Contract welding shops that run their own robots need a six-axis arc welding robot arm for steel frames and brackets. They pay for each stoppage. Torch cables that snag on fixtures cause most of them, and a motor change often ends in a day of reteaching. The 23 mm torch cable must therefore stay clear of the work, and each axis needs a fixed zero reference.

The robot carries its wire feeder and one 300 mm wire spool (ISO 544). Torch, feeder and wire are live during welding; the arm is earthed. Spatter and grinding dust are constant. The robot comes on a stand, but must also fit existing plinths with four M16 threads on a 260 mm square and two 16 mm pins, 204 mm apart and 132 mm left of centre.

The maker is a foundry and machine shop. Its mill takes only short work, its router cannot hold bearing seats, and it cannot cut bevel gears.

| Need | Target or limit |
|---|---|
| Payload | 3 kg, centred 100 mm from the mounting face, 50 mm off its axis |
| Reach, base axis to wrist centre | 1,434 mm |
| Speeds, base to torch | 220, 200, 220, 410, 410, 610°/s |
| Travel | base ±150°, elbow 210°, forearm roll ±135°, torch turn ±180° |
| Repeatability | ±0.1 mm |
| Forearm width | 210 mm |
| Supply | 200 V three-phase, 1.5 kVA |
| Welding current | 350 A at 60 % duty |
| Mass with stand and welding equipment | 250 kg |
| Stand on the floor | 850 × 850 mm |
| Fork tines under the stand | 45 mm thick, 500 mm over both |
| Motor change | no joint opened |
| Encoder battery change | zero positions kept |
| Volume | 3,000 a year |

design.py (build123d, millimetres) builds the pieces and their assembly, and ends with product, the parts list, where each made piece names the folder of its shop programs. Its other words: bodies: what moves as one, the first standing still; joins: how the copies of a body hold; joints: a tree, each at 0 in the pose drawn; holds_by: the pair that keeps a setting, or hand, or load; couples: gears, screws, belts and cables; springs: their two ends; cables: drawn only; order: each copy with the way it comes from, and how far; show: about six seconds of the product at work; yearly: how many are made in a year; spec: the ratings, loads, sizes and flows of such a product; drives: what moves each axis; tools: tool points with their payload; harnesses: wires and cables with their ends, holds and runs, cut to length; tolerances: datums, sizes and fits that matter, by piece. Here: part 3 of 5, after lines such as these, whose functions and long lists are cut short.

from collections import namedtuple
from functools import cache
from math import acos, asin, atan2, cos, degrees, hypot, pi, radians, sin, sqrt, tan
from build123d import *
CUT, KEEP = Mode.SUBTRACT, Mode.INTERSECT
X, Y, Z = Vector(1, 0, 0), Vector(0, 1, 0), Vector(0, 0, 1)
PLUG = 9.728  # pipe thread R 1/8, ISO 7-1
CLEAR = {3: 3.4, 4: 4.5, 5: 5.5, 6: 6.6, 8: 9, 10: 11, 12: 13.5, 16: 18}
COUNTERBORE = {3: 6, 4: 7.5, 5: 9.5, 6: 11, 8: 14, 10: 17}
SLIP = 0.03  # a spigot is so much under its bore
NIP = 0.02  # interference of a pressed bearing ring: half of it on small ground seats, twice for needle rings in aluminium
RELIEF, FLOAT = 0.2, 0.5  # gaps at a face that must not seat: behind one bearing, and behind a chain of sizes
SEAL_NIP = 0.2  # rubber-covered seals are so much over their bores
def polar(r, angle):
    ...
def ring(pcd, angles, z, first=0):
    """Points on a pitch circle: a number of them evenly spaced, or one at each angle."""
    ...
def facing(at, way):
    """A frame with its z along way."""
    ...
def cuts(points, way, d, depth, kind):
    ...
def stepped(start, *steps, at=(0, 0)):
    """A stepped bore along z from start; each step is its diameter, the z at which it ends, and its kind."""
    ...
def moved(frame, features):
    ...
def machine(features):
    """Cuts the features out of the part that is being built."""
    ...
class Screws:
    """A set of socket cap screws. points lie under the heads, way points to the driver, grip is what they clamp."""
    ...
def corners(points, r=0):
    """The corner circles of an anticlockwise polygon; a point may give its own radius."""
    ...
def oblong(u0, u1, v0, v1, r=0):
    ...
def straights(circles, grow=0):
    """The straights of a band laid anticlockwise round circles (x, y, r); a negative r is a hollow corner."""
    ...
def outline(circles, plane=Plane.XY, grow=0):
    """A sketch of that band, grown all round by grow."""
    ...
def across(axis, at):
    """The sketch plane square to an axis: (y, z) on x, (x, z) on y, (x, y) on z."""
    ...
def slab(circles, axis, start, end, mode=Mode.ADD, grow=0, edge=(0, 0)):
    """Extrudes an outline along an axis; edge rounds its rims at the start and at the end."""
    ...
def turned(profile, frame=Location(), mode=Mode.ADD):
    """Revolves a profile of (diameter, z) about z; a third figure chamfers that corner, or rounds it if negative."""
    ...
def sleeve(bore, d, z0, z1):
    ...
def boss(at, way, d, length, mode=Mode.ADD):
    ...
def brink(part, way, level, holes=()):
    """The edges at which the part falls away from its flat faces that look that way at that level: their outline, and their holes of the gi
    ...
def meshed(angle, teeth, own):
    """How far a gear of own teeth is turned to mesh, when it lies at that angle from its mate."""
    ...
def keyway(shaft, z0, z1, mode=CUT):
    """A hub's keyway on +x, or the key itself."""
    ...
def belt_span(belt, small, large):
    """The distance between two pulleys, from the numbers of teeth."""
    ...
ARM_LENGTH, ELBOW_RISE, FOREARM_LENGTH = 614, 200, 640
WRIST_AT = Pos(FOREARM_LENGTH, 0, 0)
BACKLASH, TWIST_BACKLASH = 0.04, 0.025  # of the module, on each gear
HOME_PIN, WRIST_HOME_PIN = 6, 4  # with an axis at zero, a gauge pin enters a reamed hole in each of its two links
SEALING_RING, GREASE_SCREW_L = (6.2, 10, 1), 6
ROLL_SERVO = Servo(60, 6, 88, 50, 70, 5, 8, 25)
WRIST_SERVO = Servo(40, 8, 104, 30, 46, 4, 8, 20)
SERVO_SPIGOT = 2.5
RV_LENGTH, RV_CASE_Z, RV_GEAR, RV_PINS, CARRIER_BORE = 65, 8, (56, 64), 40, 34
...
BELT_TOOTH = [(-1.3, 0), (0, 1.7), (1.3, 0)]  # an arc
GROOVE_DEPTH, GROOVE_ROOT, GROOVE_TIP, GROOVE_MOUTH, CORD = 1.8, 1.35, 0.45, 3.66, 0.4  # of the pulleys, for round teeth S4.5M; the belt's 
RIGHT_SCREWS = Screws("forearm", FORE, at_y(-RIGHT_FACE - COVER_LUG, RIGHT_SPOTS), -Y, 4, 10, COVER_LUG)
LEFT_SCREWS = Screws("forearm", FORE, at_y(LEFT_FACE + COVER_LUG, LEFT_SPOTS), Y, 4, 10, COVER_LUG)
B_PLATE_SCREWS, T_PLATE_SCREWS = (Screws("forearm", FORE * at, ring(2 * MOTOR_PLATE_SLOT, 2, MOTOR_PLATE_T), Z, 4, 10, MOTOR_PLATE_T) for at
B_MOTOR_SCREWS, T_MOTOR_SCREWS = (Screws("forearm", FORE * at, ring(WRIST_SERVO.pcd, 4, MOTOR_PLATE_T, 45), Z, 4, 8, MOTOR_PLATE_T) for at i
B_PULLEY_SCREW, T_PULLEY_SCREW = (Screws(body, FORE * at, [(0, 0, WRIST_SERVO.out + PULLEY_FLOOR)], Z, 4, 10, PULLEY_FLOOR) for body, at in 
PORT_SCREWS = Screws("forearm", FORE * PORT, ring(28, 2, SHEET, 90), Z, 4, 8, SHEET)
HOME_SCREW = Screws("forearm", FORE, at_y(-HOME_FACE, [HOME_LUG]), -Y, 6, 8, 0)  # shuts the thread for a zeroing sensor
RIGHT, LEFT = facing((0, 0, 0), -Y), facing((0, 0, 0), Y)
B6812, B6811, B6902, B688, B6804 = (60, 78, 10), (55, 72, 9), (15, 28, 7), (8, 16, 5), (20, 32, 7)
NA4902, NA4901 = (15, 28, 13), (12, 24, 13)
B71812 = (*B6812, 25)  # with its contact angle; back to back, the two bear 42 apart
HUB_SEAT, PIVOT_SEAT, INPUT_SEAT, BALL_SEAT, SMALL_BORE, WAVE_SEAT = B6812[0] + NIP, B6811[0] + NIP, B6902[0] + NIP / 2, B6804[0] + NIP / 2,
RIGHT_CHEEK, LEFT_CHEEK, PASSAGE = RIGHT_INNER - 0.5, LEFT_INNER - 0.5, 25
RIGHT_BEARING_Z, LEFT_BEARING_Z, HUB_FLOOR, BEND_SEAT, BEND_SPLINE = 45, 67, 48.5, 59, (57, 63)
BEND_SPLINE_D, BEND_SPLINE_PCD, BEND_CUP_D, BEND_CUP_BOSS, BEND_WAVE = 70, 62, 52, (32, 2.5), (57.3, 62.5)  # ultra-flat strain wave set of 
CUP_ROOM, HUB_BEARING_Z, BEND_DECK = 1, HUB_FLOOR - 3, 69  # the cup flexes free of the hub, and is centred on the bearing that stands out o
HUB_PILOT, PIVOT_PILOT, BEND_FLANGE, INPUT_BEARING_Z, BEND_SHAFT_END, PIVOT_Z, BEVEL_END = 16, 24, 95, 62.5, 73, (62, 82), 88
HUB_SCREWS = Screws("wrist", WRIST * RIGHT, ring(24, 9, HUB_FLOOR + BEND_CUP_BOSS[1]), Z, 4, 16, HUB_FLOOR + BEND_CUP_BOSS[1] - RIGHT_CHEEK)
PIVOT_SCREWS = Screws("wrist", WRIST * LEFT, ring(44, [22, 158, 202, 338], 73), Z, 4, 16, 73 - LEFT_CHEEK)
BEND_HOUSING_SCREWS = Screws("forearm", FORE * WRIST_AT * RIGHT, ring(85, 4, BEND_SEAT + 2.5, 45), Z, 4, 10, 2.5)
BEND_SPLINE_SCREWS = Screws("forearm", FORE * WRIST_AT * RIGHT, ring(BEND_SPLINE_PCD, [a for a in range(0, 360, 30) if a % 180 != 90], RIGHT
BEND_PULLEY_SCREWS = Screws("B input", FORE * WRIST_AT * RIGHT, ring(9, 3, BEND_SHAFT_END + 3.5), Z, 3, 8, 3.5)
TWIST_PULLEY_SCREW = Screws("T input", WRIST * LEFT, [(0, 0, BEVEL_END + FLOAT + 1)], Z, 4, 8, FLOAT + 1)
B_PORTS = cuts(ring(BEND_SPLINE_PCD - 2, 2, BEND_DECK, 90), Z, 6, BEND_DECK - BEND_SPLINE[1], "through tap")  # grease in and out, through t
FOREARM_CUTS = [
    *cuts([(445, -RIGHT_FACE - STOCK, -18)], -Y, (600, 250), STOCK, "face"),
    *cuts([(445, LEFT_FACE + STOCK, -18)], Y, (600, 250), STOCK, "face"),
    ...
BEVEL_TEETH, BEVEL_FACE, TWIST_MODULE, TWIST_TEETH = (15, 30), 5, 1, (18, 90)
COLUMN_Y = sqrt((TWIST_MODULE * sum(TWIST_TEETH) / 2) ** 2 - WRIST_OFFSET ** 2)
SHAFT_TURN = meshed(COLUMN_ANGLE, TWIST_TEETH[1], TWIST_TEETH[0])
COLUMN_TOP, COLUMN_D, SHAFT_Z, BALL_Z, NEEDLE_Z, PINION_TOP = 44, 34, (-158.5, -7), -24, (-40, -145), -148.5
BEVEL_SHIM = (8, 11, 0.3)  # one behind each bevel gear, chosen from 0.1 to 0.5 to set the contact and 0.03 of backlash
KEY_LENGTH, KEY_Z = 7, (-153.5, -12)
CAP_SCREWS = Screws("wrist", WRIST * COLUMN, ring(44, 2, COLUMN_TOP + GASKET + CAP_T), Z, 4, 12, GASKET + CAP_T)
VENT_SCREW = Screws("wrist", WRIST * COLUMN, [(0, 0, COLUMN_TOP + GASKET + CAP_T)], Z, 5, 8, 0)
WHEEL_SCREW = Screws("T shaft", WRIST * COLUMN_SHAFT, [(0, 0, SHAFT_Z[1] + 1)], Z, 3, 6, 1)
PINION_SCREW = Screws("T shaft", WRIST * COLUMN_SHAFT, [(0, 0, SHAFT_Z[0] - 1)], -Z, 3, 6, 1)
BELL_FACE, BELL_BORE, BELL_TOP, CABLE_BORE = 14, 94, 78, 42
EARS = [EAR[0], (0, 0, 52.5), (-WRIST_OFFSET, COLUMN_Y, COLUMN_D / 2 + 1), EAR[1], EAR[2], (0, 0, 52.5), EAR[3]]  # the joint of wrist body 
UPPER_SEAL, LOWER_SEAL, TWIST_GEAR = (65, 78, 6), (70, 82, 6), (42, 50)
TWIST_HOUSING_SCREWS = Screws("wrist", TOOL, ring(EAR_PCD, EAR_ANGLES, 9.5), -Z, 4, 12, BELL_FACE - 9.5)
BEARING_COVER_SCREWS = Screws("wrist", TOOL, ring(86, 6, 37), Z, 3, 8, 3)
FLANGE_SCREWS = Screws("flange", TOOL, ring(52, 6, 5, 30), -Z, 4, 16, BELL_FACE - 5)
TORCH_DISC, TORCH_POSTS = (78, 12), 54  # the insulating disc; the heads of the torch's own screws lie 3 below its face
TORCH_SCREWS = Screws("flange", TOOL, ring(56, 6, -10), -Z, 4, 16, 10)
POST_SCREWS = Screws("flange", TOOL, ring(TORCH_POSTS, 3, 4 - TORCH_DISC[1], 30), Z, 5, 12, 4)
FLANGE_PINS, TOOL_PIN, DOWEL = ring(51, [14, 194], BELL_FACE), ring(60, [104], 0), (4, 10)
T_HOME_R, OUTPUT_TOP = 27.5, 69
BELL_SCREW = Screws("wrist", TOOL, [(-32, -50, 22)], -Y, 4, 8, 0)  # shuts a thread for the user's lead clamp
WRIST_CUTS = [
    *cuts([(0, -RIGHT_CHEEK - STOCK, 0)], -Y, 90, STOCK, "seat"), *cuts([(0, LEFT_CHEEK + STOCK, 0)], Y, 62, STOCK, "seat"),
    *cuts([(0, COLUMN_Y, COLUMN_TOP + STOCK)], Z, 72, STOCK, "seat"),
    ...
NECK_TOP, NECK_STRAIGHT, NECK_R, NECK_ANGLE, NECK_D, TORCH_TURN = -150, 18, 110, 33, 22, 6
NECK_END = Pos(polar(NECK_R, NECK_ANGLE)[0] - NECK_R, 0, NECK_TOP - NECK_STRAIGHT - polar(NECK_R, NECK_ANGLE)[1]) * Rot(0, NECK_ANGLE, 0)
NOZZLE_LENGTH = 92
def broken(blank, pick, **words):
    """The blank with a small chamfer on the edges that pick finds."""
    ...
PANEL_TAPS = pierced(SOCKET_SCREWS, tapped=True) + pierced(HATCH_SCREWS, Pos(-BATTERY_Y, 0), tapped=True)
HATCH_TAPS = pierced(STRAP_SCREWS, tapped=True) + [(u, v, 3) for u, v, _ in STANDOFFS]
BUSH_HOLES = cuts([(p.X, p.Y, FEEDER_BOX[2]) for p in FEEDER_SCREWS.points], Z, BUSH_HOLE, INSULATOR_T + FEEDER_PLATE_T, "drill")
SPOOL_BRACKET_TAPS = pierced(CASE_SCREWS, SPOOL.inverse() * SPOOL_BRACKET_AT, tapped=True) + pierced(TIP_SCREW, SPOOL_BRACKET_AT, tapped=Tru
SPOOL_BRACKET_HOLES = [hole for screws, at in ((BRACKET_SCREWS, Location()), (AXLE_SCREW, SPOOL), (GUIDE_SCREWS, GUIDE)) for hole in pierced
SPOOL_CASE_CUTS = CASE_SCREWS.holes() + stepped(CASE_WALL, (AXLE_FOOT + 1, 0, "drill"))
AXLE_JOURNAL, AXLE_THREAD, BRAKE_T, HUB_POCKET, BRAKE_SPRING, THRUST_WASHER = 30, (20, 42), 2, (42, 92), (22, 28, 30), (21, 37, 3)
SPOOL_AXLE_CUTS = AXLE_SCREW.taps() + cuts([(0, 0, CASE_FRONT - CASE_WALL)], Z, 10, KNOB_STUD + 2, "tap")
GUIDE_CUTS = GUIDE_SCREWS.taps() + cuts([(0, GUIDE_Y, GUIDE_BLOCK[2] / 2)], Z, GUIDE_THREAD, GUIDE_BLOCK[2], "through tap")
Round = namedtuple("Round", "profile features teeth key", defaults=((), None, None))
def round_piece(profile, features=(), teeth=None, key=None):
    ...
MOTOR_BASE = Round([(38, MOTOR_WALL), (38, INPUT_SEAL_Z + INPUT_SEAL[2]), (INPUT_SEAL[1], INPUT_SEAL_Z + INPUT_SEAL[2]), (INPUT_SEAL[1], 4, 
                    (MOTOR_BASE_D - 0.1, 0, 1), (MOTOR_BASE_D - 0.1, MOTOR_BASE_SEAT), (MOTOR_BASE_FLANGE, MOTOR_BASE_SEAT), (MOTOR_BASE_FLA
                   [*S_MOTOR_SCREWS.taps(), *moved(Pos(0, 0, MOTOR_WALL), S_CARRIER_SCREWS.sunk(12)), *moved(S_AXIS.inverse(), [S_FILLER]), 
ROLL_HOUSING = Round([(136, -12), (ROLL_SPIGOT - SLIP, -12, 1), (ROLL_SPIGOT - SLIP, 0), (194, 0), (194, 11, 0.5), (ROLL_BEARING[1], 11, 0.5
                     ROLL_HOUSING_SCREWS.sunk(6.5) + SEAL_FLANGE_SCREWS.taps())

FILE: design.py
SEAL_FLANGE = Round([(136, 9), (ROLL_BEARING[1] - SLIP, 9, 0.5), (ROLL_BEARING[1] - SLIP, 11 + RELIEF), (172, 11 + RELIEF), (172, SEAL_FLANGE_FACE, 1), (FRONT_SEAL[1], SEAL_FLANGE_FACE, 0.5), (FRONT_SEAL[1], 15), (136, 15)],
                    SEAL_FLANGE_SCREWS.sunk(4.5) + cuts(ring(SEAL_FLANGE_PCD, [R_HOME_ANGLE], SEAL_FLANGE_FACE), Z, HOME_PIN, 7, "blind ream"))


def make_seal_flange():
    return round_piece(*SEAL_FLANGE)


ROLL_SHAFT = Round([(ROLL_BORE, ROLL_BEARING_Z - 3), (ROLL_PILOT - SLIP, ROLL_BEARING_Z - 3, 0.5), (ROLL_PILOT - SLIP, ROLL_BEARING_Z + RELIEF), (ROLL_BEARING[0], ROLL_BEARING_Z + RELIEF, 0.5), (ROLL_BEARING[0], 9), (119, 9), (119, 12),
                    (FRONT_SEAL[0], 12), (FRONT_SEAL[0], ROLL_FACE, 1.5), (ROLL_PILOT - SLIP, ROLL_FACE), (ROLL_PILOT - SLIP, ROLL_FACE + 3, 0.5), (ROLL_BORE, ROLL_FACE + 3)],
                   RING_GEAR_SCREWS.taps() + cuts([(p.X, p.Y, ROLL_BEARING_Z) for p in FOREARM_SCREWS.points], -Z, CLEAR[6], ROLL_FACE - ROLL_BEARING_Z, "drill"))


def make_roll_shaft():
    return round_piece(*ROLL_SHAFT)


RING_TIP, PINION_TIP = ROLL_MODULE * (ROLL_TEETH + 2), ROLL_MODULE * (PINION_TEETH + 2)
RING_GEAR = Round([(ROLL_BORE, -47, 1), (REAR_SEAL[0], -47, 0.5), (REAR_SEAL[0], ROLL_GEAR[0]), (RING_TIP, ROLL_GEAR[0], 0.5), (RING_TIP, ROLL_GEAR[1], 0.5), (119, ROLL_GEAR[1]), (119, ROLL_BEARING_Z),
                   (ROLL_PILOT, ROLL_BEARING_Z, 0.5), (ROLL_PILOT, ROLL_BEARING_Z - 4), (ROLL_BORE, ROLL_BEARING_Z - 4)],
                  RING_GEAR_SCREWS.sunk(28) + [c._replace(depth=12) if c.kind == "drill" else c for c in FOREARM_SCREWS.sunk(28)], (ROLL_MODULE, ROLL_TEETH, *ROLL_GEAR, BACKLASH))


def make_roll_gear():
    return round_piece(*RING_GEAR)

DRIVE_HOUSING = Round([(66, DRIVE_REAR, 0.5), (116, DRIVE_REAR, 0.5), (116, CASE_REAR), (DRIVE_SPIGOT - SLIP, CASE_REAR), (DRIVE_SPIGOT - SLIP, -64, 1), (60, -64, -3), (60, -44, 0.5), (B6906[1] - NIP, -44, 0.5), (B6906[1] - NIP, -53),
                       (CUP_D + 1.6, -53), (CUP_D + 1.6, ROLL_SPLINE[1]), (SPLINE_D, ROLL_SPLINE[1]), (SPLINE_D, DRIVE_REAR + 3, 0.5), (66, DRIVE_REAR + 3)],
                      DRIVE_SCREWS.holes() + ROLL_SPLINE_SCREWS.taps() + ROLL_PLATE_SCREWS.taps())


def make_pinion_housing():
    return round_piece(*DRIVE_HOUSING)


ROLL_MOTOR_PLATE = Round([(ROLL_SERVO.spigot, ROLL_MOTOR_Z, 0.5), (MOTOR_PLATE_D, ROLL_MOTOR_Z, 0.5), (MOTOR_PLATE_D, DRIVE_REAR - GASKET), (66 - SLIP, DRIVE_REAR - GASKET), (66 - SLIP, DRIVE_REAR + 2, 0.5), (61, DRIVE_REAR + 2), (61, -92),
                          (12, -92), (12, -94), (MOTOR_SEAL[1], -94), (MOTOR_SEAL[1], ROLL_MOTOR_Z + 3, 0.5), (ROLL_SERVO.spigot, ROLL_MOTOR_Z + 3)],
                         ROLL_PLATE_SCREWS.holes() + ROLL_MOTOR_SCREWS.taps())


def make_roll_motor_plate():
    return round_piece(*ROLL_MOTOR_PLATE)


ROLL_PINION_SHAFT = Round([(0, ROLL_CUP_Z - 2), (11 - SLIP, ROLL_CUP_Z - 2, 0.3), (11 - SLIP, ROLL_CUP_Z), (PINION_SEATS[0], ROLL_CUP_Z, 0.5), (PINION_SEATS[0], SCISSOR_FACE[0] - RELIEF), (SCISSOR_SEAT, SCISSOR_FACE[0] - RELIEF, 0.3), (SCISSOR_SEAT, PINION_FACE[0]),
                           (PINION_TIP, PINION_FACE[0]), (PINION_TIP, PINION_FACE[1], 0.5), (29, PINION_FACE[1], -1), (29, -15), (PINION_SEATS[1], -15), (PINION_SEATS[1], -6, 0.5), (0, -6)],
                          ROLL_CUP_SCREWS.taps() + cuts([(*p, PINION_FACE[0]) for p in DRIVE_PINS], -Z, SPRING_PIN[0], 9, "ream") + SETTING_HOLE, (ROLL_MODULE, PINION_TEETH, *PINION_FACE, BACKLASH))


def make_roll_pinion():
    return round_piece(*ROLL_PINION_SHAFT)


SCISSOR_GEAR = Round([(SCISSOR_BORE, SCISSOR_FACE[0], 0.3), (PINION_TIP, SCISSOR_FACE[0]), (PINION_TIP, SCISSOR_FACE[1]), (SCISSOR_BORE, SCISSOR_FACE[1], 0.5)],
                     cuts([(*p, SCISSOR_FACE[0]) for p in SCISSOR_PINS], -Z, SPRING_PIN[0], 5, "ream") + cuts([(*p, SCISSOR_FACE[0]) for p in DRIVE_PINS], -Z, 8, 5, "drill") + SETTING_HOLE,
                     (ROLL_MODULE, PINION_TEETH, *SCISSOR_FACE, BACKLASH))  # sprung against the pinion, it takes up the backlash


def make_scissor_gear():
    return round_piece(*SCISSOR_GEAR)


SCISSOR_COLLAR = Round([(B6906[0] + 0.1, -44), (34, -44), (34, -36, -1), (46, -36), (46, SCISSOR_FACE[0] - RELIEF), (B6906[0] + 0.1, SCISSOR_FACE[0] - RELIEF, 0.5)])


def make_scissor_collar():
    return round_piece(*SCISSOR_COLLAR)


TUBE_TIE_Z, TUBE_TURN = -55, -50
TUBE_TIE_HOLES = cuts([(TUBE_D / 2, 0, TUBE_TIE_Z + z) for z in (-6, 6)], X, 4, 4, "drill")  # the tie of the wrist's leads goes through these
GUIDE_TUBE = Round([(TUBE_BORE, TUBE_Z[0], 1), (TUBE_D - 0.5, TUBE_Z[0], 0.5), (TUBE_D - 0.5, TUBE_Z[1] - 20), (TUBE_SEAT, TUBE_Z[1] - 18), (TUBE_SEAT, TUBE_Z[1], 1), (TUBE_BORE, TUBE_Z[1], 1)], TUBE_TIE_HOLES)


def make_guide_tube():
    return round_piece(*GUIDE_TUBE)


def make_roll_gasket():
    with BuildPart() as gasket:
        turned(sleeve(66.5, MOTOR_PLATE_D, 0, GASKET_SHEET))
        machine(cuts([(p.X, p.Y, GASKET_SHEET) for p in ROLL_PLATE_SCREWS.points], Z, CLEAR[5], GASKET_SHEET, "drill"))
    return gasket.part


BEND_HUB = Round([(12, RIGHT_CHEEK - 2.5), (HUB_PILOT - SLIP, RIGHT_CHEEK - 2.5, 0.5), (HUB_PILOT - SLIP, RIGHT_CHEEK), (HUB_SEAT, RIGHT_CHEEK, 1), (HUB_SEAT, 55), (64, 55), (64, 56.3),
                  (BEND_CUP_D + 2 * CUP_ROOM, 56.3, 0.5), (BEND_CUP_D + 2 * CUP_ROOM, HUB_FLOOR, -0.8), (SMALL_BORE, HUB_FLOOR, 0.3), (SMALL_BORE, HUB_BEARING_Z), (12, HUB_BEARING_Z)],
                 cuts([(p.X, p.Y, HUB_FLOOR) for p in HUB_SCREWS.points], Z, CLEAR[4], HUB_FLOOR - RIGHT_CHEEK, "drill"))


def make_bend_hub():
    return round_piece(*BEND_HUB)


BEND_HOUSING = Round([(74.4, 55), (B6812[1] - SLIP, 55, 0.3), (B6812[1] - SLIP, BEND_SEAT), (BEND_FLANGE - 0.4, BEND_SEAT), (BEND_FLANGE - 0.4, RIGHT_FACE), (71, RIGHT_FACE), (71, BEND_DECK), (36, BEND_DECK), (36, 70.5, 0.5), (25, 70.5),
                      (25, INPUT_BEARING_Z + B6902[2]), (B6902[1] - NIP, INPUT_BEARING_Z + B6902[2]), (B6902[1] - NIP, BEND_SPLINE[1], 0.3), (BEND_SPLINE_D, BEND_SPLINE[1]), (BEND_SPLINE_D, BEND_SEAT, 0.3), (74.4, BEND_SEAT)],
                     BEND_HOUSING_SCREWS.sunk(4.5) + BEND_SPLINE_SCREWS.sunk(BEND_DECK - RIGHT_FACE) + B_PORTS + moved((WRIST_AT * RIGHT).inverse(), RIGHT_SCREWS.taps(RIGHT_FACE - BEND_SEAT)[1:2]))


def make_bend_input_housing():
    return round_piece(*BEND_HOUSING)


BEND_SHAFT_ENDS = B688[0] - NIP / 2, B6902[0] - NIP  # they slide into the hub's bearing and into the pulley
BEND_SHAFT = Round([(0, HUB_BEARING_Z), (BEND_SHAFT_ENDS[0], HUB_BEARING_Z, 0.3), (BEND_SHAFT_ENDS[0], HUB_BEARING_Z + B688[2] + FLOAT), (10, HUB_BEARING_Z + B688[2] + FLOAT), (10, 56.5), (WAVE_SEAT, 56.5, 0.5), (WAVE_SEAT, 61.5),
                    (18, 61.5), (18, INPUT_BEARING_Z), (INPUT_SEAT, INPUT_BEARING_Z), (INPUT_SEAT, 70), (BEND_SHAFT_ENDS[1], 70), (BEND_SHAFT_ENDS[1], BEND_SHAFT_END, 0.3), (0, BEND_SHAFT_END)],
                   BEND_PULLEY_SCREWS.taps())


def make_bend_input_shaft():
    return round_piece(*BEND_SHAFT)


WRIST_PIVOT = Round([(SMALL_BORE, PIVOT_Z[0], 0.3), (PIVOT_PILOT - SLIP, PIVOT_Z[0], 0.5), (PIVOT_PILOT - SLIP, LEFT_CHEEK), (PIVOT_SEAT, LEFT_CHEEK, 1), (PIVOT_SEAT, 76), (59, 76), (59, 79, 0.5), (24, 79), (24, PIVOT_Z[1]),
                     (B688[1], PIVOT_Z[1], 0.3), (B688[1], PIVOT_Z[1] - B688[2] - 0.1), (14, PIVOT_Z[1] - B688[2] - 0.1), (14, PIVOT_Z[0] + B688[2]), (SMALL_BORE, PIVOT_Z[0] + B688[2])], PIVOT_SCREWS.sunk(6))


def make_wrist_pivot():
    return round_piece(*WRIST_PIVOT)


BEARING_SPACER = Round(sleeve(8.2, 11, PIVOT_Z[0] + B688[2], PIVOT_Z[1] - B688[2]))


def make_bearing_spacer():
    return round_piece(*BEARING_SPACER)


NEEDLE_SEATS = [size[0] + NIP for size in (NA4902, NA4901)]
KEYED_END = 7.98
TWIST_SHAFT = [(0, SHAFT_Z[0] + RELIEF), (KEYED_END, SHAFT_Z[0] + RELIEF, 0.3), (KEYED_END, PINION_TOP), (NEEDLE_SEATS[1], PINION_TOP, 0.5), (NEEDLE_SEATS[1], NEEDLE_Z[1] + NA4901[2]), (14, NEEDLE_Z[1] + NA4901[2]), (14, NEEDLE_Z[0] - 3), (NEEDLE_SEATS[0], NEEDLE_Z[0] - 1),
               (NEEDLE_SEATS[0], NEEDLE_Z[0] + NA4902[2]), (BALL_SEAT, NEEDLE_Z[0] + NA4902[2], 0.5), (BALL_SEAT, BALL_Z + B6804[2]), (23, BALL_Z + B6804[2]), (23, BALL_Z + 8),
               (KEYED_END, BALL_Z + 8), (KEYED_END, SHAFT_Z[1] - RELIEF, 0.3), (0, SHAFT_Z[1] - RELIEF)]
TWIST_SHAFT_CUTS = WHEEL_SCREW.taps() + PINION_SCREW.taps()
KEY_SEAT = 2.4  # from the shaft's axis to the floor of its key seats
TWIST_TIPS = [TWIST_MODULE * (teeth + 2) for teeth in TWIST_TEETH]
TWIST_PINION = Round([(8, SHAFT_Z[0]), (TWIST_TIPS[0], SHAFT_Z[0], 0.5), (TWIST_TIPS[0], PINION_TOP, 0.5), (8, PINION_TOP, 0.5)], (), (TWIST_MODULE, TWIST_TEETH[0], SHAFT_Z[0], PINION_TOP, TWIST_BACKLASH), (8, SHAFT_Z[0], PINION_TOP))


def make_twist_pinion():
    return round_piece(*TWIST_PINION)


OUTPUT_GEAR = Round([(CABLE_BORE, BELL_FACE + RELIEF, 0.5), (HUB_SEAT, BELL_FACE + RELIEF, 0.5), (HUB_SEAT, 34), (UPPER_SEAL[0] - 1, 34), (UPPER_SEAL[0] - 1, TWIST_GEAR[0], -1), (TWIST_TIPS[1], TWIST_GEAR[0], 0.5), (TWIST_TIPS[1], TWIST_GEAR[1], 0.5),
                     (68, TWIST_GEAR[1], -1), (68, 54), (UPPER_SEAL[0], 54), (UPPER_SEAL[0], OUTPUT_TOP, 1.5), (CABLE_BORE, OUTPUT_TOP, 2)],
                    FLANGE_SCREWS.taps() + cuts(FLANGE_PINS, -Z, DOWEL[0], 5.5, "blind ream") + cuts([(T_HOME_R, 0, OUTPUT_TOP)], Z, WRIST_HOME_PIN, 5, "blind ream"),
                    (TWIST_MODULE, TWIST_TEETH[1], *TWIST_GEAR, TWIST_BACKLASH))


def make_output_gear():
    return round_piece(*OUTPUT_GEAR)


TWIST_SPIGOT = BELL_BORE - SLIP / 2  # it sets the centres of the spur pair
TWIST_HOUSING = [(LOWER_SEAL[1], 5, 0.5), (TWIST_SPIGOT, 5), (TWIST_SPIGOT, 34 - RELIEF, 0.5), (B71812[1], 34 - RELIEF, 0.5), (B71812[1], BELL_FACE), (74, BELL_FACE), (74, 11.5), (LOWER_SEAL[1], 11.5)]
TWIST_HOUSING_CUTS = TWIST_HOUSING_SCREWS.sunk(4.5) + BEARING_COVER_SCREWS.taps()
TOOL_FLANGE = Round([(CABLE_BORE, 0, 0.5), (LOWER_SEAL[0], 0, 0.5), (LOWER_SEAL[0], 12.5, 1), (64, 12.5), (64, BELL_FACE), (CABLE_BORE, BELL_FACE, 0.5)],
                    FLANGE_SCREWS.sunk(5) + TORCH_SCREWS.taps() + cuts(FLANGE_PINS, Z, DOWEL[0], 5.5, "blind ream") + cuts(TOOL_PIN, -Z, DOWEL[0], 5.5, "blind ream"))


def make_tool_flange():
    return round_piece(*TOOL_FLANGE)


TORCH_INSULATOR = Round([(36, -TORCH_DISC[1], 1), (TORCH_DISC[0], -TORCH_DISC[1], 1), (TORCH_DISC[0], 0, 0.5), (CABLE_BORE - SLIP, 0), (CABLE_BORE - SLIP, 5, 0.5), (36, 5, 0.5)],
                        TORCH_SCREWS.sunk(TORCH_DISC[1] - TORCH_SCREWS.grip) + POST_SCREWS.sunk(TORCH_DISC[1] - POST_SCREWS.grip) + cuts(TOOL_PIN, Z, DOWEL[0], 5.5, "blind ream"))


def make_torch_insulator():
    return round_piece(*TORCH_INSULATOR)


def make_twist_shaft():
    with BuildPart() as shaft:
        turned(TWIST_SHAFT)
        machine(TWIST_SHAFT_CUTS)
        for z in KEY_Z:
            slab([(0, z - KEY_LENGTH / 2 + 1.5, 1.5), (0, z + KEY_LENGTH / 2 - 1.5, 1.5)], "x", KEY_SEAT, 4.2, CUT)
    return shaft.part


def twist_housing_blank():
    with BuildPart() as housing:
        slab(EARS, "z", 5, BELL_FACE)
        turned(sleeve(0, 88, 0, BELL_FACE), mode=CUT)
        turned(TWIST_HOUSING)
        machine(TWIST_HOUSING_CUTS)
    return housing.part


def twist_housing_edges(blank):
    return {"+Z": brink(blank, Z, BELL_FACE), "-Z": brink(blank, -Z, TWIST_HOUSING[0][1])}


def make_twist_housing():
    return broken(twist_housing_blank(), twist_housing_edges)


def make_bearing_cover():
    with BuildPart() as cover:
        turned(sleeve(74, BELL_BORE - 1, 0, BEARING_COVER_SCREWS.grip))
        machine(moved(Pos(0, 0, -34), BEARING_COVER_SCREWS.holes()))
    return cover.part


# ---- Pulleys: z = 0 in the belt's middle; the two of a drive are flanged on opposite sides
def tip_d(teeth):
    return teeth * BELT_PITCH / pi - 2 * CORD


PULLEY_HALF, PULLEY_TOP, PULLEY_HUB, WASHER = 3.5, 5.5, 16, (12, 1)
Pulley = namedtuple("Pulley", "teeth profile features key")


def motor_pulley(teeth):
    tip, z0, z1 = tip_d(teeth), 4 - BELT_OUT, WRIST_SERVO.out - BELT_OUT
    return Pulley(teeth, [(8, z0, 0.3), (PULLEY_HUB - SLIP, z0, 0.5), (PULLEY_HUB - SLIP, -PULLEY_HALF - 2), (tip + 4, -PULLEY_HALF - 2), (tip + 4, -PULLEY_HALF), (tip, -PULLEY_HALF), (tip, PULLEY_HALF),
                          (8, PULLEY_HALF), (8, z1 + PULLEY_FLOOR), (CLEAR[4], z1 + PULLEY_FLOOR), (CLEAR[4], z1), (8, z1)], (), (8, z0, z1 - 2))


def driven_rim(teeth):
    tip = tip_d(teeth)
    return [(tip, -PULLEY_HALF), (tip, PULLEY_HALF), (tip + 3, PULLEY_HALF), (tip + 3, PULLEY_TOP)]


B_MOTOR_PULLEY, T_MOTOR_PULLEY = motor_pulley(B_BELT[1]), motor_pulley(T_BELT[1])
B_PULLEY = Pulley(B_BELT[2], [(0, -PULLEY_HALF - 1), (20, -PULLEY_HALF - 1), (20, -PULLEY_HALF), *driven_rim(B_BELT[2]), (0, PULLEY_TOP)],
                  [*stepped(-PULLEY_HALF - 1, (B6902[0], BEND_SHAFT_END - B_BELT_Y, "fit")), *moved(Pos(0, 0, -B_BELT_Y), BEND_PULLEY_SCREWS.sunk(PULLEY_TOP - 1))], None)
T_PULLEY_WEB = BEVEL_END + FLOAT - T_BELT_Y
T_PULLEY = Pulley(T_BELT[2], [(8, PIVOT_Z[1] - T_BELT_Y), (12.8, PIVOT_Z[1] - T_BELT_Y), (12.8, -PULLEY_HALF), *driven_rim(T_BELT[2]), (72, PULLEY_TOP), (72, T_PULLEY_WEB, -1), (8, T_PULLEY_WEB)],
                  (), (8, PIVOT_Z[1] - T_BELT_Y, T_PULLEY_WEB))
FLYWHEEL = Round([(PULLEY_HUB, -15, 0.5), (40, -15, 0.5), (40, -PULLEY_HALF - 2, 0.5), (PULLEY_HUB, -PULLEY_HALF - 2, 0.5)])  # on the T motor's pulley


def make_flywheel():
    return round_piece(*FLYWHEEL)


def groove(teeth, cutter=0):
    """The edges of the groove on +x: tip radius, flank, root, flank and tip radius; with a cutter's radius, its path."""
    r, tip = tip_d(teeth) / 2, GROOVE_TIP + cutter
    half = degrees(asin(GROOVE_MOUTH / 2 / (r - GROOVE_TIP)))
    root = (r - GROOVE_DEPTH + GROOVE_ROOT, 0, cutter - GROOVE_ROOT)
    (a, b), (c, d), _ = straights([(*polar(r - GROOVE_TIP, -half), tip), root, (*polar(r - GROOVE_TIP, half), tip)])
    with BuildLine(mode=Mode.PRIVATE) as line:
        RadiusArc(polar(r + cutter, -half), a, -tip)
        Line(a, b)
        TangentArc(b, c, tangent=b - a)
        Line(c, d)
        RadiusArc(d, polar(r + cutter, half), -tip)
    return line.edges().sort_by(Axis.Y)


def make_pulley(pulley):
    form = groove(pulley.teeth)
    start, stop = form[0] @ 0, form[-1] @ 1
    with BuildSketch() as gap:
        with BuildLine():
            add(form)
            Polyline(stop, stop * 1.1, start * 1.1, start)
        make_face()
    with BuildPart() as wheel:
        turned(pulley.profile)
        with BuildSketch(Plane.XY.offset(-PULLEY_HALF)):
            with PolarLocations(0, pulley.teeth):
                add(gap.sketch)
        extrude(amount=2 * PULLEY_HALF, dir=Z, mode=CUT)
        machine(pulley.features)
        if pulley.key:
            keyway(*pulley.key)
    return wheel.part


def make_b_motor_pulley():
    return make_pulley(B_MOTOR_PULLEY)


def make_t_motor_pulley():
    return make_pulley(T_MOTOR_PULLEY)


def make_b_pulley():
    return make_pulley(B_PULLEY)


def make_t_pulley():
    return make_pulley(T_PULLEY)


# ================================================================ Bought parts


@cache
def make_screw(d, length):
    """ISO 4762."""
    head, key = {3: (5.5, 2.5), 4: (7, 3), 5: (8.5, 4), 6: (10, 5), 8: (13, 6), 10: (16, 8), 12: (18, 10), 16: (24, 14)}[d]
    with BuildPart() as screw:
        turned([(0, -length), (d, -length, 0.12 * d), (d, 0), (head, 0), (head, d, 0.1 * d), (0, d)])
        with BuildSketch(Plane.XY.offset(d)):
            RegularPolygon(key / 2, 6, major_radius=False)
        extrude(amount=-0.55 * d, mode=CUT)
    return screw.part


def screws(d, length):
    return [s.frame * facing(p, s.way) * make_screw(d, length) for s in Screws.sets if (s.d, s.length) == (d, length) for p in s.points]


@cache
def make_ring(size, outer):
    """One ring of a rolling bearing."""
    bore, d, width = size[:3]
    part, ball = bore + 0.4 * (d - bore), min(0.22 * (d - bore), 0.3 * width)
    race = lambda gap: [(part + gap, 0), (part + gap, width / 2 - ball), (part + gap + 1.6 * ball, width / 2), (part + gap, width / 2 + ball), (part + gap, width)]
    with BuildPart() as bearing:
        if outer:
            turned([(d, 0, 0.3), (d, width, 0.3), *race(0.06)[::-1]])
            for z in (0, width - 0.3):  # the shields lie below the faces
                turned(sleeve(0, bore + 0.7 * (d - bore), z, z + 0.3), mode=CUT)
        else:
            turned([(bore, 0, 0.3), *race(0), (bore, width, 0.3)])
    return bearing.part


@cache
def make_lip_seal(size):
    """The air side lies on z = 0."""
    bore, d, width = size
    section = [(0.3, 0), (1, 0), (1, 1), (0.75, 1), (0.75, 0.3), (0.45, 0.3), (0.45, 0.9), (0.25, 0.9), (0, 0.72), (0, 0.62)]
    return round_piece([(bore + u * (d + SEAL_NIP - bore), v * width) for u, v in section])


def make_end_cap():
    return round_piece([(0, -2), (26, -2), (26, -5), (30 + SEAL_NIP, -5, 0.5), (30 + SEAL_NIP, 0), (0, 0)])


def make_o_ring(bore):
    with BuildPart() as seal:
        with Locations((0, 0, O_GROOVE[1] / 2)):
            Torus((bore + O_CORD) / 2, O_CORD / 2)
    return seal.part

def make_servo_case(servo):
    """Flange, stator, finned brake housing, encoder cap and the two sockets."""
    half, length, corner = servo.square / 2, servo.length, servo.pcd - COUNTERBORE[servo.screw] - 2
    with BuildPart() as case:
        slab(oblong(-half, half, -half, half), "z", 0, -0.42 * length if half > 40 else -length)
        turned(sleeve(0, servo.pcd + 2.4 * servo.screw, -length, 0), mode=KEEP)
        turned([(0, 0), (servo.spigot, 0), (servo.spigot, SERVO_SPIGOT, 0.4), (0, SERVO_SPIGOT)])
        with BuildSketch(Plane.XY.offset(-servo.plate)):
            with PolarLocations(corner / 2 + 15, 4, 45):
                RectangleRounded(30, 3 * servo.screw, servo.screw)
        extrude(amount=-length, mode=CUT)
        if half > 40:
            turned([(0, -length), (0.7 * servo.square, -length, -5), (0.74 * servo.square, -0.84 * length), (corner - 6, -0.84 * length), (corner - 6, -0.4 * length), (0, -0.4 * length)])
            with BuildSketch(Plane.XY.offset(-0.68 * length)):
                with PolarLocations(corner / 2 - 4, 36):
                    Rectangle(10, 5)
            extrude(amount=-0.16 * length)
            with BuildSketch(Plane.XY.offset(-servo.plate)):  # ribs over the tie rods
                for v in (-0.38 * half, 0.38 * half):
                    with PolarLocations(0, 4):
                        add(outline(oblong(half - 16, half + 1.5, v - 3.5, v + 3.5, 2)))
            extrude(amount=servo.plate - 0.66 * length)
        for at in servo_sockets(servo) * (servo is not WRIST_SERVO):
            boss(at, X, 19, 22)
        machine(servo_holes(servo))
        turned([(d + 0.1 if d else 0, z + (0.5 if k > len(rotor_profile(servo)) / 2 else -0.5)) for k, (d, z) in enumerate(rotor_profile(servo))], mode=CUT)
    return case.part


def servo_holes(servo):
    spots = ring(servo.pcd, 4, 0, 45)
    return cuts(spots, Z, servo.screw, servo.plate, "through tap") if servo is WRIST_SERVO else cuts(spots, Z, CLEAR[servo.screw], servo.plate, "drill")


def servo_sockets(servo):
    """The mouths of the sockets for power and brake, and for the encoder."""
    if servo.square > 80:
        return [(-servo.square / 2 - 12, 0, -0.55 * servo.length), (-0.37 * servo.square - 14, 0, -0.92 * servo.length)]
    if servo is ROLL_SERVO:
        return [(-servo.square / 2 - 10, 0, -share * servo.length) for share in (0.5, 0.84)]
    return [(-servo.square / 2, 0, -0.62 * servo.length), (-servo.square / 2, 0, -0.88 * servo.length)]


def rotor_profile(servo):
    drum, rear = 0.5 * servo.square, -0.93 * servo.length
    return [(0, rear), (servo.shaft, rear), (servo.shaft, -0.55 * servo.length), (drum, -0.55 * servo.length), (drum, -0.3 * servo.length), (drum, -servo.plate), (servo.shaft, -servo.plate), (servo.shaft, servo.out), (0, servo.out)]


def shaft_thread(servo):
    return cuts([(0, 0, servo.out)], Z, *((6, 14) if servo.shaft > 8 else (4, 9)), "tap")


def make_servo_rotor(servo):
    with BuildPart() as rotor:
        turned(rotor_profile(servo))
        keyway(servo.shaft, 7 if servo.shaft > 8 else servo.out - 10, min(servo.out - 3, 26), Mode.ADD)
        machine(shaft_thread(servo))
    return rotor.part


def crank_places(reducer):
    reach = reducer.module * (reducer.pinion + reducer.wheel) / 2
    return [Pos(*polar(reach, a)) * Rot(0, 0, meshed(a, reducer.pinion, reducer.wheel)) for a in (0, 180)]


def carrier_skin(reducer, gap=0):
    """The carrier's outside, with its two angular bearings as ridges."""
    d = reducer.carrier + gap
    return [(d, 12), (d + 8, 16), (d, 20), (d, 44), (d + 8, 48), (d, 52), (d, RV_GEAR[0] - 1)]


def make_reducer_case(reducer, holes):
    spigot = reducer.body - SLIP
    with BuildPart() as case:
        turned([(reducer.carrier + 0.1, RV_CASE_Z), (spigot, RV_CASE_Z, 1), (spigot, reducer.z0), (reducer.flange, reducer.z0, 0.5), (reducer.flange, reducer.z1, 0.5), (spigot, reducer.z1),
                (spigot, RV_GEAR[0] - 1, 0.5), (reducer.body - 8, RV_GEAR[0] - 1), (reducer.body - 8, RV_LENGTH), (reducer.body - 12, RV_LENGTH), (reducer.body - 12, RV_GEAR[0] - 1), *carrier_skin(reducer, 0.1)[::-1]])
        machine(holes)
    return case.part


def make_reducer_carrier(reducer, holes, grease_ways=()):
    with BuildPart() as carrier:
        turned([(CARRIER_BORE, 0), (reducer.carrier, 0, 0.5), *carrier_skin(reducer), (CARRIER_BORE, RV_GEAR[0] - 1)])
        for bore, at in [(CARRIER_O_RING, Pos()), *((WAY_O_RING, Pos(c.at)) for c in grease_ways)]:  # the O-rings keep the grease from the screws
            turned(sleeve(bore + O_CORD - O_GROOVE[0], bore + O_CORD + O_GROOVE[0], 0, O_GROOVE[1]), at, CUT)
        for at in crank_places(reducer):
            turned([(0, 29.9), (20.1, 29.9), (20.1, 44.1), (16.1, 44.1), (16.1, RV_LENGTH), (0, RV_LENGTH)], at, CUT)
        machine([*holes, *grease_ways])
    return carrier.part


def make_crank(reducer):
    tip = reducer.module * (reducer.wheel + 2)
    return round_piece([(0, 30), (20, 30), (20, 44), (16, 44), (16, RV_GEAR[0]), (tip, RV_GEAR[0]), (tip, RV_GEAR[1]), (0, RV_GEAR[1])], teeth=(reducer.module, reducer.wheel, *RV_GEAR, BACKLASH))


BEND_SPLINE_TAPS = BEND_SPLINE_SCREWS.taps(BEND_SPLINE[1] - BEND_SPLINE[0])
ROLL_WAVE_END = ROLL_MOTOR_Z + ROLL_SERVO.out
R_SPLINE = (sleeve(CUP_D + 0.2, SPLINE_D, *ROLL_SPLINE), ROLL_SPLINE_SCREWS.holes())
R_CUP = ([(CUP_D - 1.2, ROLL_SPLINE[0]), (CUP_D, ROLL_SPLINE[0]), (CUP_D, ROLL_CUP_Z, -1), (11, ROLL_CUP_Z), (11, ROLL_CUP_Z - 2.5), (29, ROLL_CUP_Z - 2.5), (29, ROLL_CUP_Z - 0.8), (CUP_D - 1.2, ROLL_CUP_Z - 0.8)], ROLL_CUP_SCREWS.holes())
R_WAVE = ([(8, -90), (18, -90), (18, ROLL_SPLINE[0]), (CUP_D - 1.4, ROLL_SPLINE[0]), (CUP_D - 1.4, ROLL_SPLINE[1]), (18, ROLL_SPLINE[1]), (18, ROLL_WAVE_END + 2), (CLEAR[4], ROLL_WAVE_END + 2), (CLEAR[4], ROLL_WAVE_END), (8, ROLL_WAVE_END)],
          (), None, (8, -90, ROLL_WAVE_END))
B_SPLINE = (sleeve(BEND_CUP_D + 0.2, BEND_SPLINE_D, *BEND_SPLINE), BEND_SPLINE_TAPS + cuts(ring(BEND_SPLINE_PCD, 2, BEND_SPLINE[1], 90), Z, CLEAR[3], BEND_SPLINE[1] - BEND_SPLINE[0], "drill"))
DIAPHRAGM = HUB_FLOOR + CUP_ROOM
B_CUP = ([(B688[1], HUB_FLOOR, 0.3), (BEND_CUP_BOSS[0], HUB_FLOOR), (BEND_CUP_BOSS[0], DIAPHRAGM), (BEND_CUP_D, DIAPHRAGM, 0.5), (BEND_CUP_D, BEND_WAVE[1]), (BEND_CUP_D - 1.2, BEND_WAVE[1]), (BEND_CUP_D - 1.2, DIAPHRAGM + 0.6),
          (BEND_CUP_BOSS[0], DIAPHRAGM + 0.6), (BEND_CUP_BOSS[0], HUB_FLOOR + BEND_CUP_BOSS[1]), (B688[1], HUB_FLOOR + BEND_CUP_BOSS[1])], HUB_SCREWS.holes())
B_WAVE = ([(12, 56.5), (32, 56.5), (32, BEND_WAVE[0]), (BEND_CUP_D - 1.4, BEND_WAVE[0], 0.3), (BEND_CUP_D - 1.4, BEND_WAVE[1]), (32, BEND_WAVE[1]), (32, 61.5), (12, 61.5, 0.4)],)


def make_bevel(teeth, mate, hub):
    """A straight bevel gear of module 1: the apex at the origin, the hub toward +z."""
    cone, reach = atan2(teeth, mate), hypot(teeth, mate) / 2
    toe = 1 - BEVEL_FACE / reach
    on_cone = lambda rise, f: (f * (teeth / 2 + rise * cos(cone)), f * (mate / 2 - rise * sin(cone)))
    with BuildPart() as tooth:
        for f in (1, toe):
            r, z = on_cone(0, f)
            with BuildSketch(Plane((r, 0, z), x_dir=(cos(cone), 0, -sin(cone)), z_dir=(sin(cone), 0, cos(cone)))):
                flank = [(-1.5, 0.9), (-0.5, 0.87), (0, 0.77), (0.5, 0.57), (1, 0.28)]
                Polygon(*[(f * u, -f * v) for u, v in flank], *[(f * u, f * v) for u, v in flank[::-1]], align=None)
        loft()
    (r0, z0), (r1, z1) = on_cone(-1.25, toe), on_cone(-1.25, 1)
    with BuildPart() as gear:
        turned([(0, z0), (2 * r0, z0), (2 * r1, z1), *hub])
        with PolarLocations(0, teeth):
            add(tooth.part)
    return gear.part


BEVEL_THREAD = TWIST_PULLEY_SCREW.taps()


def make_bevel_pinion():
    shank = [(10.5, PIVOT_Z[0] - 0.8), (10.5, PIVOT_Z[0] - BEVEL_SHIM[2]), (8, PIVOT_Z[0] - BEVEL_SHIM[2]), (8, BEVEL_END), (0, BEVEL_END)]
    in_mesh = 90 + ((90 + SHAFT_TURN) * BEVEL_TEETH[1] - 180) / BEVEL_TEETH[0]
    with BuildPart() as pinion:
        add(Pos(0, 0, COLUMN_Y) * Rot(0, 0, in_mesh) * make_bevel(*BEVEL_TEETH, [(d, z - COLUMN_Y) for d, z in shank]))
        slab(oblong(KEY_SEAT, 5, -1.5, 1.5), "z", PIVOT_Z[1], BEVEL_END, CUT)
        machine(BEVEL_THREAD)
    return pinion.part


def make_bevel_wheel():
    back = BALL_Z + 8 + BEVEL_SHIM[2]
    with BuildPart() as wheel:
        add(Rot(180, 0, 0) * make_bevel(*BEVEL_TEETH[::-1], [(27, 11), (22, 11), (22, -back), (0, -back)]))
        turned([(0, -20), (8.6, -20), (8.6, back), (8, back + 0.3), (8, SHAFT_Z[1]), (14, SHAFT_Z[1]), (14, 0), (0, 0)], mode=CUT)
        keyway(8, -20, 0)
    return wheel.part


def make_belt(belt):
    """Round the motor pulley at the origin and the driven pulley on +x."""
    span = belt_span(*belt)
    wheels = [(0, 0, tip_d(belt[1]) / 2), (span, 0, tip_d(belt[2]) / 2)]
    with BuildPart() as loop:
        with BuildSketch():
            add(outline(wheels, grow=2 * CORD))
            with BuildLine():
                runs = straights(wheels)  # only these have their teeth drawn
                for (a, b), (c, _) in zip(runs, runs[::-1]):
                    way = (b - a).normalized()
                    teeth = [[a + way * (k * BELT_PITCH + u) + Z.cross(way) * v for u, v in BELT_TOOTH] for k in range(3, int((b - a).length / BELT_PITCH) - 2)]
                    lands = zip([a, *(tooth[2] for tooth in teeth)], [*(tooth[0] for tooth in teeth), b])
                    add([*(Edge.make_three_point_arc(*tooth) for tooth in teeth), *(Edge.make_line(*land) for land in lands)])
                    TangentArc(b, c, tangent=way)
            make_face(mode=CUT)
        extrude(amount=BELT_W / 2, both=True)
    return loop.part


def make_key(length):
    with BuildPart() as key:
        slab([(0, 1.5 - length / 2, 1.5), (0, length / 2 - 1.5, 1.5)], "x", 0, 2.9)
    return key.part


def make_end_washer(d):
    return round_piece(sleeve(CLEAR[d], WASHER[0], 0, WASHER[1]))


def make_foot_washer():
    return round_piece(sleeve(17, 30, -FOOT_WASHER, 0))


def make_pin(d, length):
    return round_piece([(0, 0), (d, 0, 0.3), (d, length, 0.3), (0, length)])


def make_spring_post(length):
    """A grooved pin with a neck for the spring's eye."""
    d, neck = SPRING_PIN[0] + 0.015, SPRING_Z - PINION_FACE[1] + SPRING_PIN[1]  # its three ridges, 0.2 over, fold back as it is driven in, and are left off
    return round_piece([(0, 0), (d, 0, 0.3), (d, neck - 1), (POST_NECK, neck - 1), (POST_NECK, neck + 1), (d, neck + 1), (d, length, 0.3), (0, length)])


def make_spring():
    """Coils along y, with an eye at each end that slips over its post's head and bears on the neck."""
    bore = SPRING_D - 2 * SPRING_WIRE
    eye = (SPRING_SPAN + POST_NECK - bore) / 2
    with BuildPart() as spring:
        turned(sleeve(bore, SPRING_D, -10, 10), LEFT)
        for y in (-eye, eye):
            turned(sleeve(bore, SPRING_D, -SPRING_WIRE / 2, SPRING_WIRE / 2), Pos(0, y))
            slab(oblong(2.8, 4.3, min(y, 0.6 * y), max(y, 0.6 * y)), "z", -SPRING_WIRE / 2, SPRING_WIRE / 2)
    return spring.part


def make_buffer():
    return round_piece([(BUFFER_BORE, 0, 1), (BUFFER_D, 0), (BUFFER_D, BUFFER_L, -2), (BUFFER_BORE, BUFFER_L)])


def make_washer(size):
    return round_piece(sleeve(*size[:2], 0, size[2]))


def make_foot_pin(diamond):
    """Its shank is pressed into the floor plate; the second one is relieved, so that it holds the turn alone."""
    with BuildPart() as pin:
        turned([(0, -14), (FOOT_PIN_SHANK + NIP, -14, 1), (FOOT_PIN_SHANK + NIP, 0), (FOOT_PIN - NIP / 2, 0), (FOOT_PIN - NIP / 2, 8), (FOOT_PIN - 3, 12), (0, 12)])
        for side in (-1, 1) * diamond:
            slab(corners([(side * 2, -side * 8), (side * 10, -side * 8), (side * 10, side * 8), (side * 2, side * 8), (side * 6.6, 0)]), "z", 0, 12, CUT)
    return pin.part


def make_drain_pipe():
    return round_piece([(6, -7), (PLUG, -7, 0.8), (PLUG, 3), (DRAIN_D, 3, 1), (DRAIN_D, DRAIN_LENGTH, 0.5), (PLUG, DRAIN_LENGTH), (PLUG, DRAIN_LENGTH - 10), (6, DRAIN_LENGTH - 10)])


def make_grommet():
    return round_piece([(DRAIN_D - SEAL_NIP, -2), (20, -2, -1), (20, 0), (GROMMET_HOLE, 0), (GROMMET_HOLE, PANEL_T), (GROMMET_HOLE + 1.5, PANEL_T), (GROMMET_HOLE - 1, PANEL_T + 2), (DRAIN_D - SEAL_NIP, PANEL_T + 2)])


def make_hole_plug():
    return round_piece([(0, -4), (HOLE_PLUG + SEAL_NIP, -4, 1), (HOLE_PLUG + SEAL_NIP, 0), (15, 0), (15, 3, -2), (0, 3)])


def make_grease_screw():
    """ISO 7380 M6."""
    with BuildPart() as screw:
        turned([(0, -GREASE_SCREW_L), (6, -GREASE_SCREW_L, 0.6), (6, 0), (10.5, 0), (10.5, 3.3, -2.8), (0, 3.3)])
        with BuildSketch(Plane.XY.offset(3.3)):
            RegularPolygon(2, 6, major_radius=False)
        extrude(amount=-2.1, mode=CUT)
    return screw.part


def make_plug(d, length, key):
    with BuildPart() as plug:
        turned([(0, -length), (d, -length, 0.1 * length), (d, 0), (0, 0)])
        with BuildSketch():
            RegularPolygon(key / 2, 6, major_radius=False)
        extrude(amount=-length / 2, mode=CUT)
    return plug.part


def make_standoff():
    with BuildPart() as standoff:
        with BuildSketch():
            RegularPolygon(2.75, 6, major_radius=False)
        extrude(amount=STANDOFF)
        turned(sleeve(0, 3, -4, 0))
        turned(sleeve(0, 3, STANDOFF - 6, STANDOFF), mode=CUT)
    return standoff.part


def make_tie_saddle():
    """The bundle lies along x."""
    with BuildPart() as saddle:
        slab(oblong(-11, 11, -7, 7, 3), "z", 0, SADDLE_H)
        slab(oblong(5.5, 9.5, 4, 7), "y", -8, 8, CUT)
        machine(stepped(SADDLE_H, (9, SADDLE_GRIP, "counterbore"), (CLEAR[5], 0, "drill")))
    return saddle.part


def make_conduit_clip(nut=0):
    """It lies on z = 0, the conduit along y and the ear toward +x; nut is the height of a captive nut on the ear."""
    r = CONDUIT_D / 2 + CLIP_BAND
    with BuildPart() as clip:
        turned(sleeve(CONDUIT_D, 2 * r, -7.5, 7.5), facing((0, 0, r), Y))
        slab(oblong(7, CLIP_EAR + 8, -7.5, 7.5, 2), "z", 0, 2 * CLIP_BAND)
        boss((0, -8, r), Y, CONDUIT_D, 16, CUT)
        machine(SIDE_CLIP_SCREW.holes())
        if nut:
            turned(sleeve(6, 11, 0, nut), Pos(CLIP_EAR, 0, 2 * CLIP_BAND))
    return clip.part


def make_nut(d):
    """ISO 4032 M5, or the lock nut ISO 7040 M20."""
    flats, height = {5: (8, 4.7), 20: (30, 18)}[d]
    with BuildPart() as nut:
        with BuildSketch():
            RegularPolygon(flats / 2, 6, major_radius=False)
            Circle(d / 2, mode=CUT)
        extrude(amount=height)
        if d == 20:
            turned([(d, height), (28, height), (28, height + 6, -2), (d, height + 6)])
    return nut.part


def make_battery():
    w, h, t = CELLS
    with BuildPart() as pack:
        slab(oblong(-h / 2, h / 2, 0, t, 5), "x", -w / 2, w / 2)
    return pack.part


def make_socket(pitch):
    """Bulkhead housing with its insert and locking lever; it looks toward -z."""
    half = pitch / 2
    with BuildPart() as socket:
        slab(oblong(-21.5, 21.5, -half - 5, half + 5, 4), "z", 0, -4)
        slab(oblong(-20, 20, 5.5 - half, half - 5.5, 5), "z", -4, -29)
        slab(oblong(-17, 17, 9.5 - half, half - 9.5, 2), "z", -18, -29, CUT)
        slab(oblong(-17, 17, 9.5 - half, half - 9.5, 2), "z", 0, 8)
        slab(oblong(-23, -20, 15.5 - half, half - 15.5), "z", -12, -34)
        machine(cuts([(u, v, 0) for u in (-16, 16) for v in (-half, half)], Z, CLEAR[4], 4, "drill"))
    return socket.part


FEEDER_AT = Pos(0, 0, ELBOW_RISE)
FEEDER_TAPS = moved(FEEDER_AT.inverse(), FEEDER_SCREWS.taps())


def make_feeder():
    x0, x1, z0, z1 = FEEDER_BOX
    with BuildPart() as feeder:
        slab(oblong(x0, x1 - 20, z0 - ELBOW_RISE, z1 - ELBOW_RISE - 14, 6), "y", -22, 34, edge=(3, 3))  # roll housing
        turned([(0, 0), (74, 0), (74, 26), (56, 26), (56, 76, -6), (0, 76)], facing((-56, 34, -6), Y))  # motor
        turned([(3, x1 - 20), (40, x1 - 20), (40, x1, 2), (3, x1)], facing((0, 0, 0), X))  # outlet
        boss((x0, 0, 0), -X, 14, 14)  # inlet
        for x in (-74, -30):  # feed rolls and their pressure knobs
            for z in (-17, 13):
                boss((x, -22, z), -Y, 28, 8)
            turned([(0, 0), (7, 0), (7, 10), (17, 10), (17, 34, -3), (0, 34)], Pos(x, -8, z1 - ELBOW_RISE - 14))
        machine(FEEDER_TAPS)
    return feeder.part


def make_insulating_bush():
    return round_piece([(6.3, 0), (BUSH_COLLAR[0], 0), BUSH_COLLAR, (8, BUSH_COLLAR[1]), (8, FEEDER_GRIP - 1, 0.3), (6.3, FEEDER_GRIP - 1)])


def make_wire_guide():
    """Its stud has a bell mouth, as the wire comes in at up to 30 degrees."""
    half = GUIDE_BLOCK[2] / 2
    return round_piece([(10, -half), (GUIDE_THREAD, -half, 0.5), (GUIDE_THREAD, half), (18, half), (18, 30), (13, 30), (13, 48), (4, 48), (4, 4 - half, -8)])


def make_spool():
    """Half run off."""
    z0, z1 = SPOOL_Z0, SPOOL_Z0 + SPOOL_WIDTH
    return round_piece([(SPOOL_BORE, z0), (296, z0), (296, z0 + 5), (250, z0 + 5), (250, z1 - 5), (296, z1 - 5), (296, z1), (SPOOL_BORE, z1)], cuts([(SPOOL_PIN_R, 0, z0)], -Z, 10, 20, "drill"))


def make_spool_hub():
    z0, z1, bore = CASE_BACK + BRAKE_T, SPOOL_Z0 + SPOOL_WIDTH, AXLE_JOURNAL + 0.4
    with BuildPart() as hub:
        turned([(bore, z0, 0.5), (102, z0, 1), (102, SPOOL_Z0), (AXLE_D, SPOOL_Z0), (AXLE_D, z1, 2), (HUB_POCKET[0], z1), HUB_POCKET, (bore, HUB_POCKET[1])])
        turned([(0, 0), (9, 0), (9, 16, 1.5), (0, 16)], Pos(SPOOL_PIN_R, 0, SPOOL_Z0))
    return hub.part


def make_knob():
    with BuildPart() as knob:
        turned([(0, -KNOB_STUD - CASE_WALL + 1), (10, -KNOB_STUD - CASE_WALL + 1, 1), (10, 0), (26, 0), (26, 14), (63, 16), (63, 30, -4), (0, 30)])
        with PolarLocations(38, 7):
            Cylinder(11, 80, mode=CUT)
    return knob.part


def make_torch_mount():
    """The current block on its three posts."""
    with BuildPart() as mount:
        turned([(0, -96), (32, -96), (32, -36), (44, -36), (44, -30), (24, -30), (24, -20), (0, -20)])
        for x, y, z in ring(TORCH_POSTS, 3, -TORCH_DISC[1], 30):
            slab([(0, 0, 12), (x, y, 6.5)], "z", -36, -30)
            boss((x, y, z), -Z, 13, z + 30)
        machine(POST_SCREWS.taps())
    return mount.part


def make_torch_plug():
    """A wrapped plug of the shock sensor's lead and its spare loop, beside the current block."""
    with BuildPart() as plug:
        with BuildLine(across("x", 22)):
            FilletPolyline((-7, -38), (-7, -80), (7, -80), (7, -38), radius=6.5)
        with BuildSketch(Plane((22, -7, -38))):
            Circle(4.5)
        sweep()
        slab(oblong(16, 28, -8, 8, 4), "z", -94, -78, edge=(2, 2))
    return plug.part


SHOCK_SENSOR = ([(0, NECK_TOP), (30, NECK_TOP, 2), (36, -146), (36, -128), (46, -124), (46, -117), (41, -117), (41, -113), (52, -112), (52, -105), (46, -104), (46, -101), (52, -100), (50, -96), (0, -96)],)
NOZZLE = ([(15, -NOZZLE_LENGTH), (17, -NOZZLE_LENGTH), (21, 22 - NOZZLE_LENGTH), (21, -42), (23, -41), (23, -30), (20, -29), (20, 0), (0, 0), (0, -40), (17, -40), (17, 22 - NOZZLE_LENGTH)],)
CONTACT_TIP = ([(1.2, -NOZZLE_LENGTH - 2), (5, -NOZZLE_LENGTH - 2), (8, 8 - NOZZLE_LENGTH), (8, -62), (12, -60), (12, -40), (1.2, -40)],)


def make_torch_neck():
    with BuildPart() as neck:
        with BuildLine():
            start = Line((0, 0, NECK_TOP), (0, 0, NECK_TOP - NECK_STRAIGHT))
            TangentArc(start @ 1, NECK_END.position, tangent=-Z)
        with BuildSketch(Plane.XY.offset(NECK_TOP)):
            Circle(NECK_D / 2)
            Circle(3, mode=CUT)
        sweep()
    return neck.part
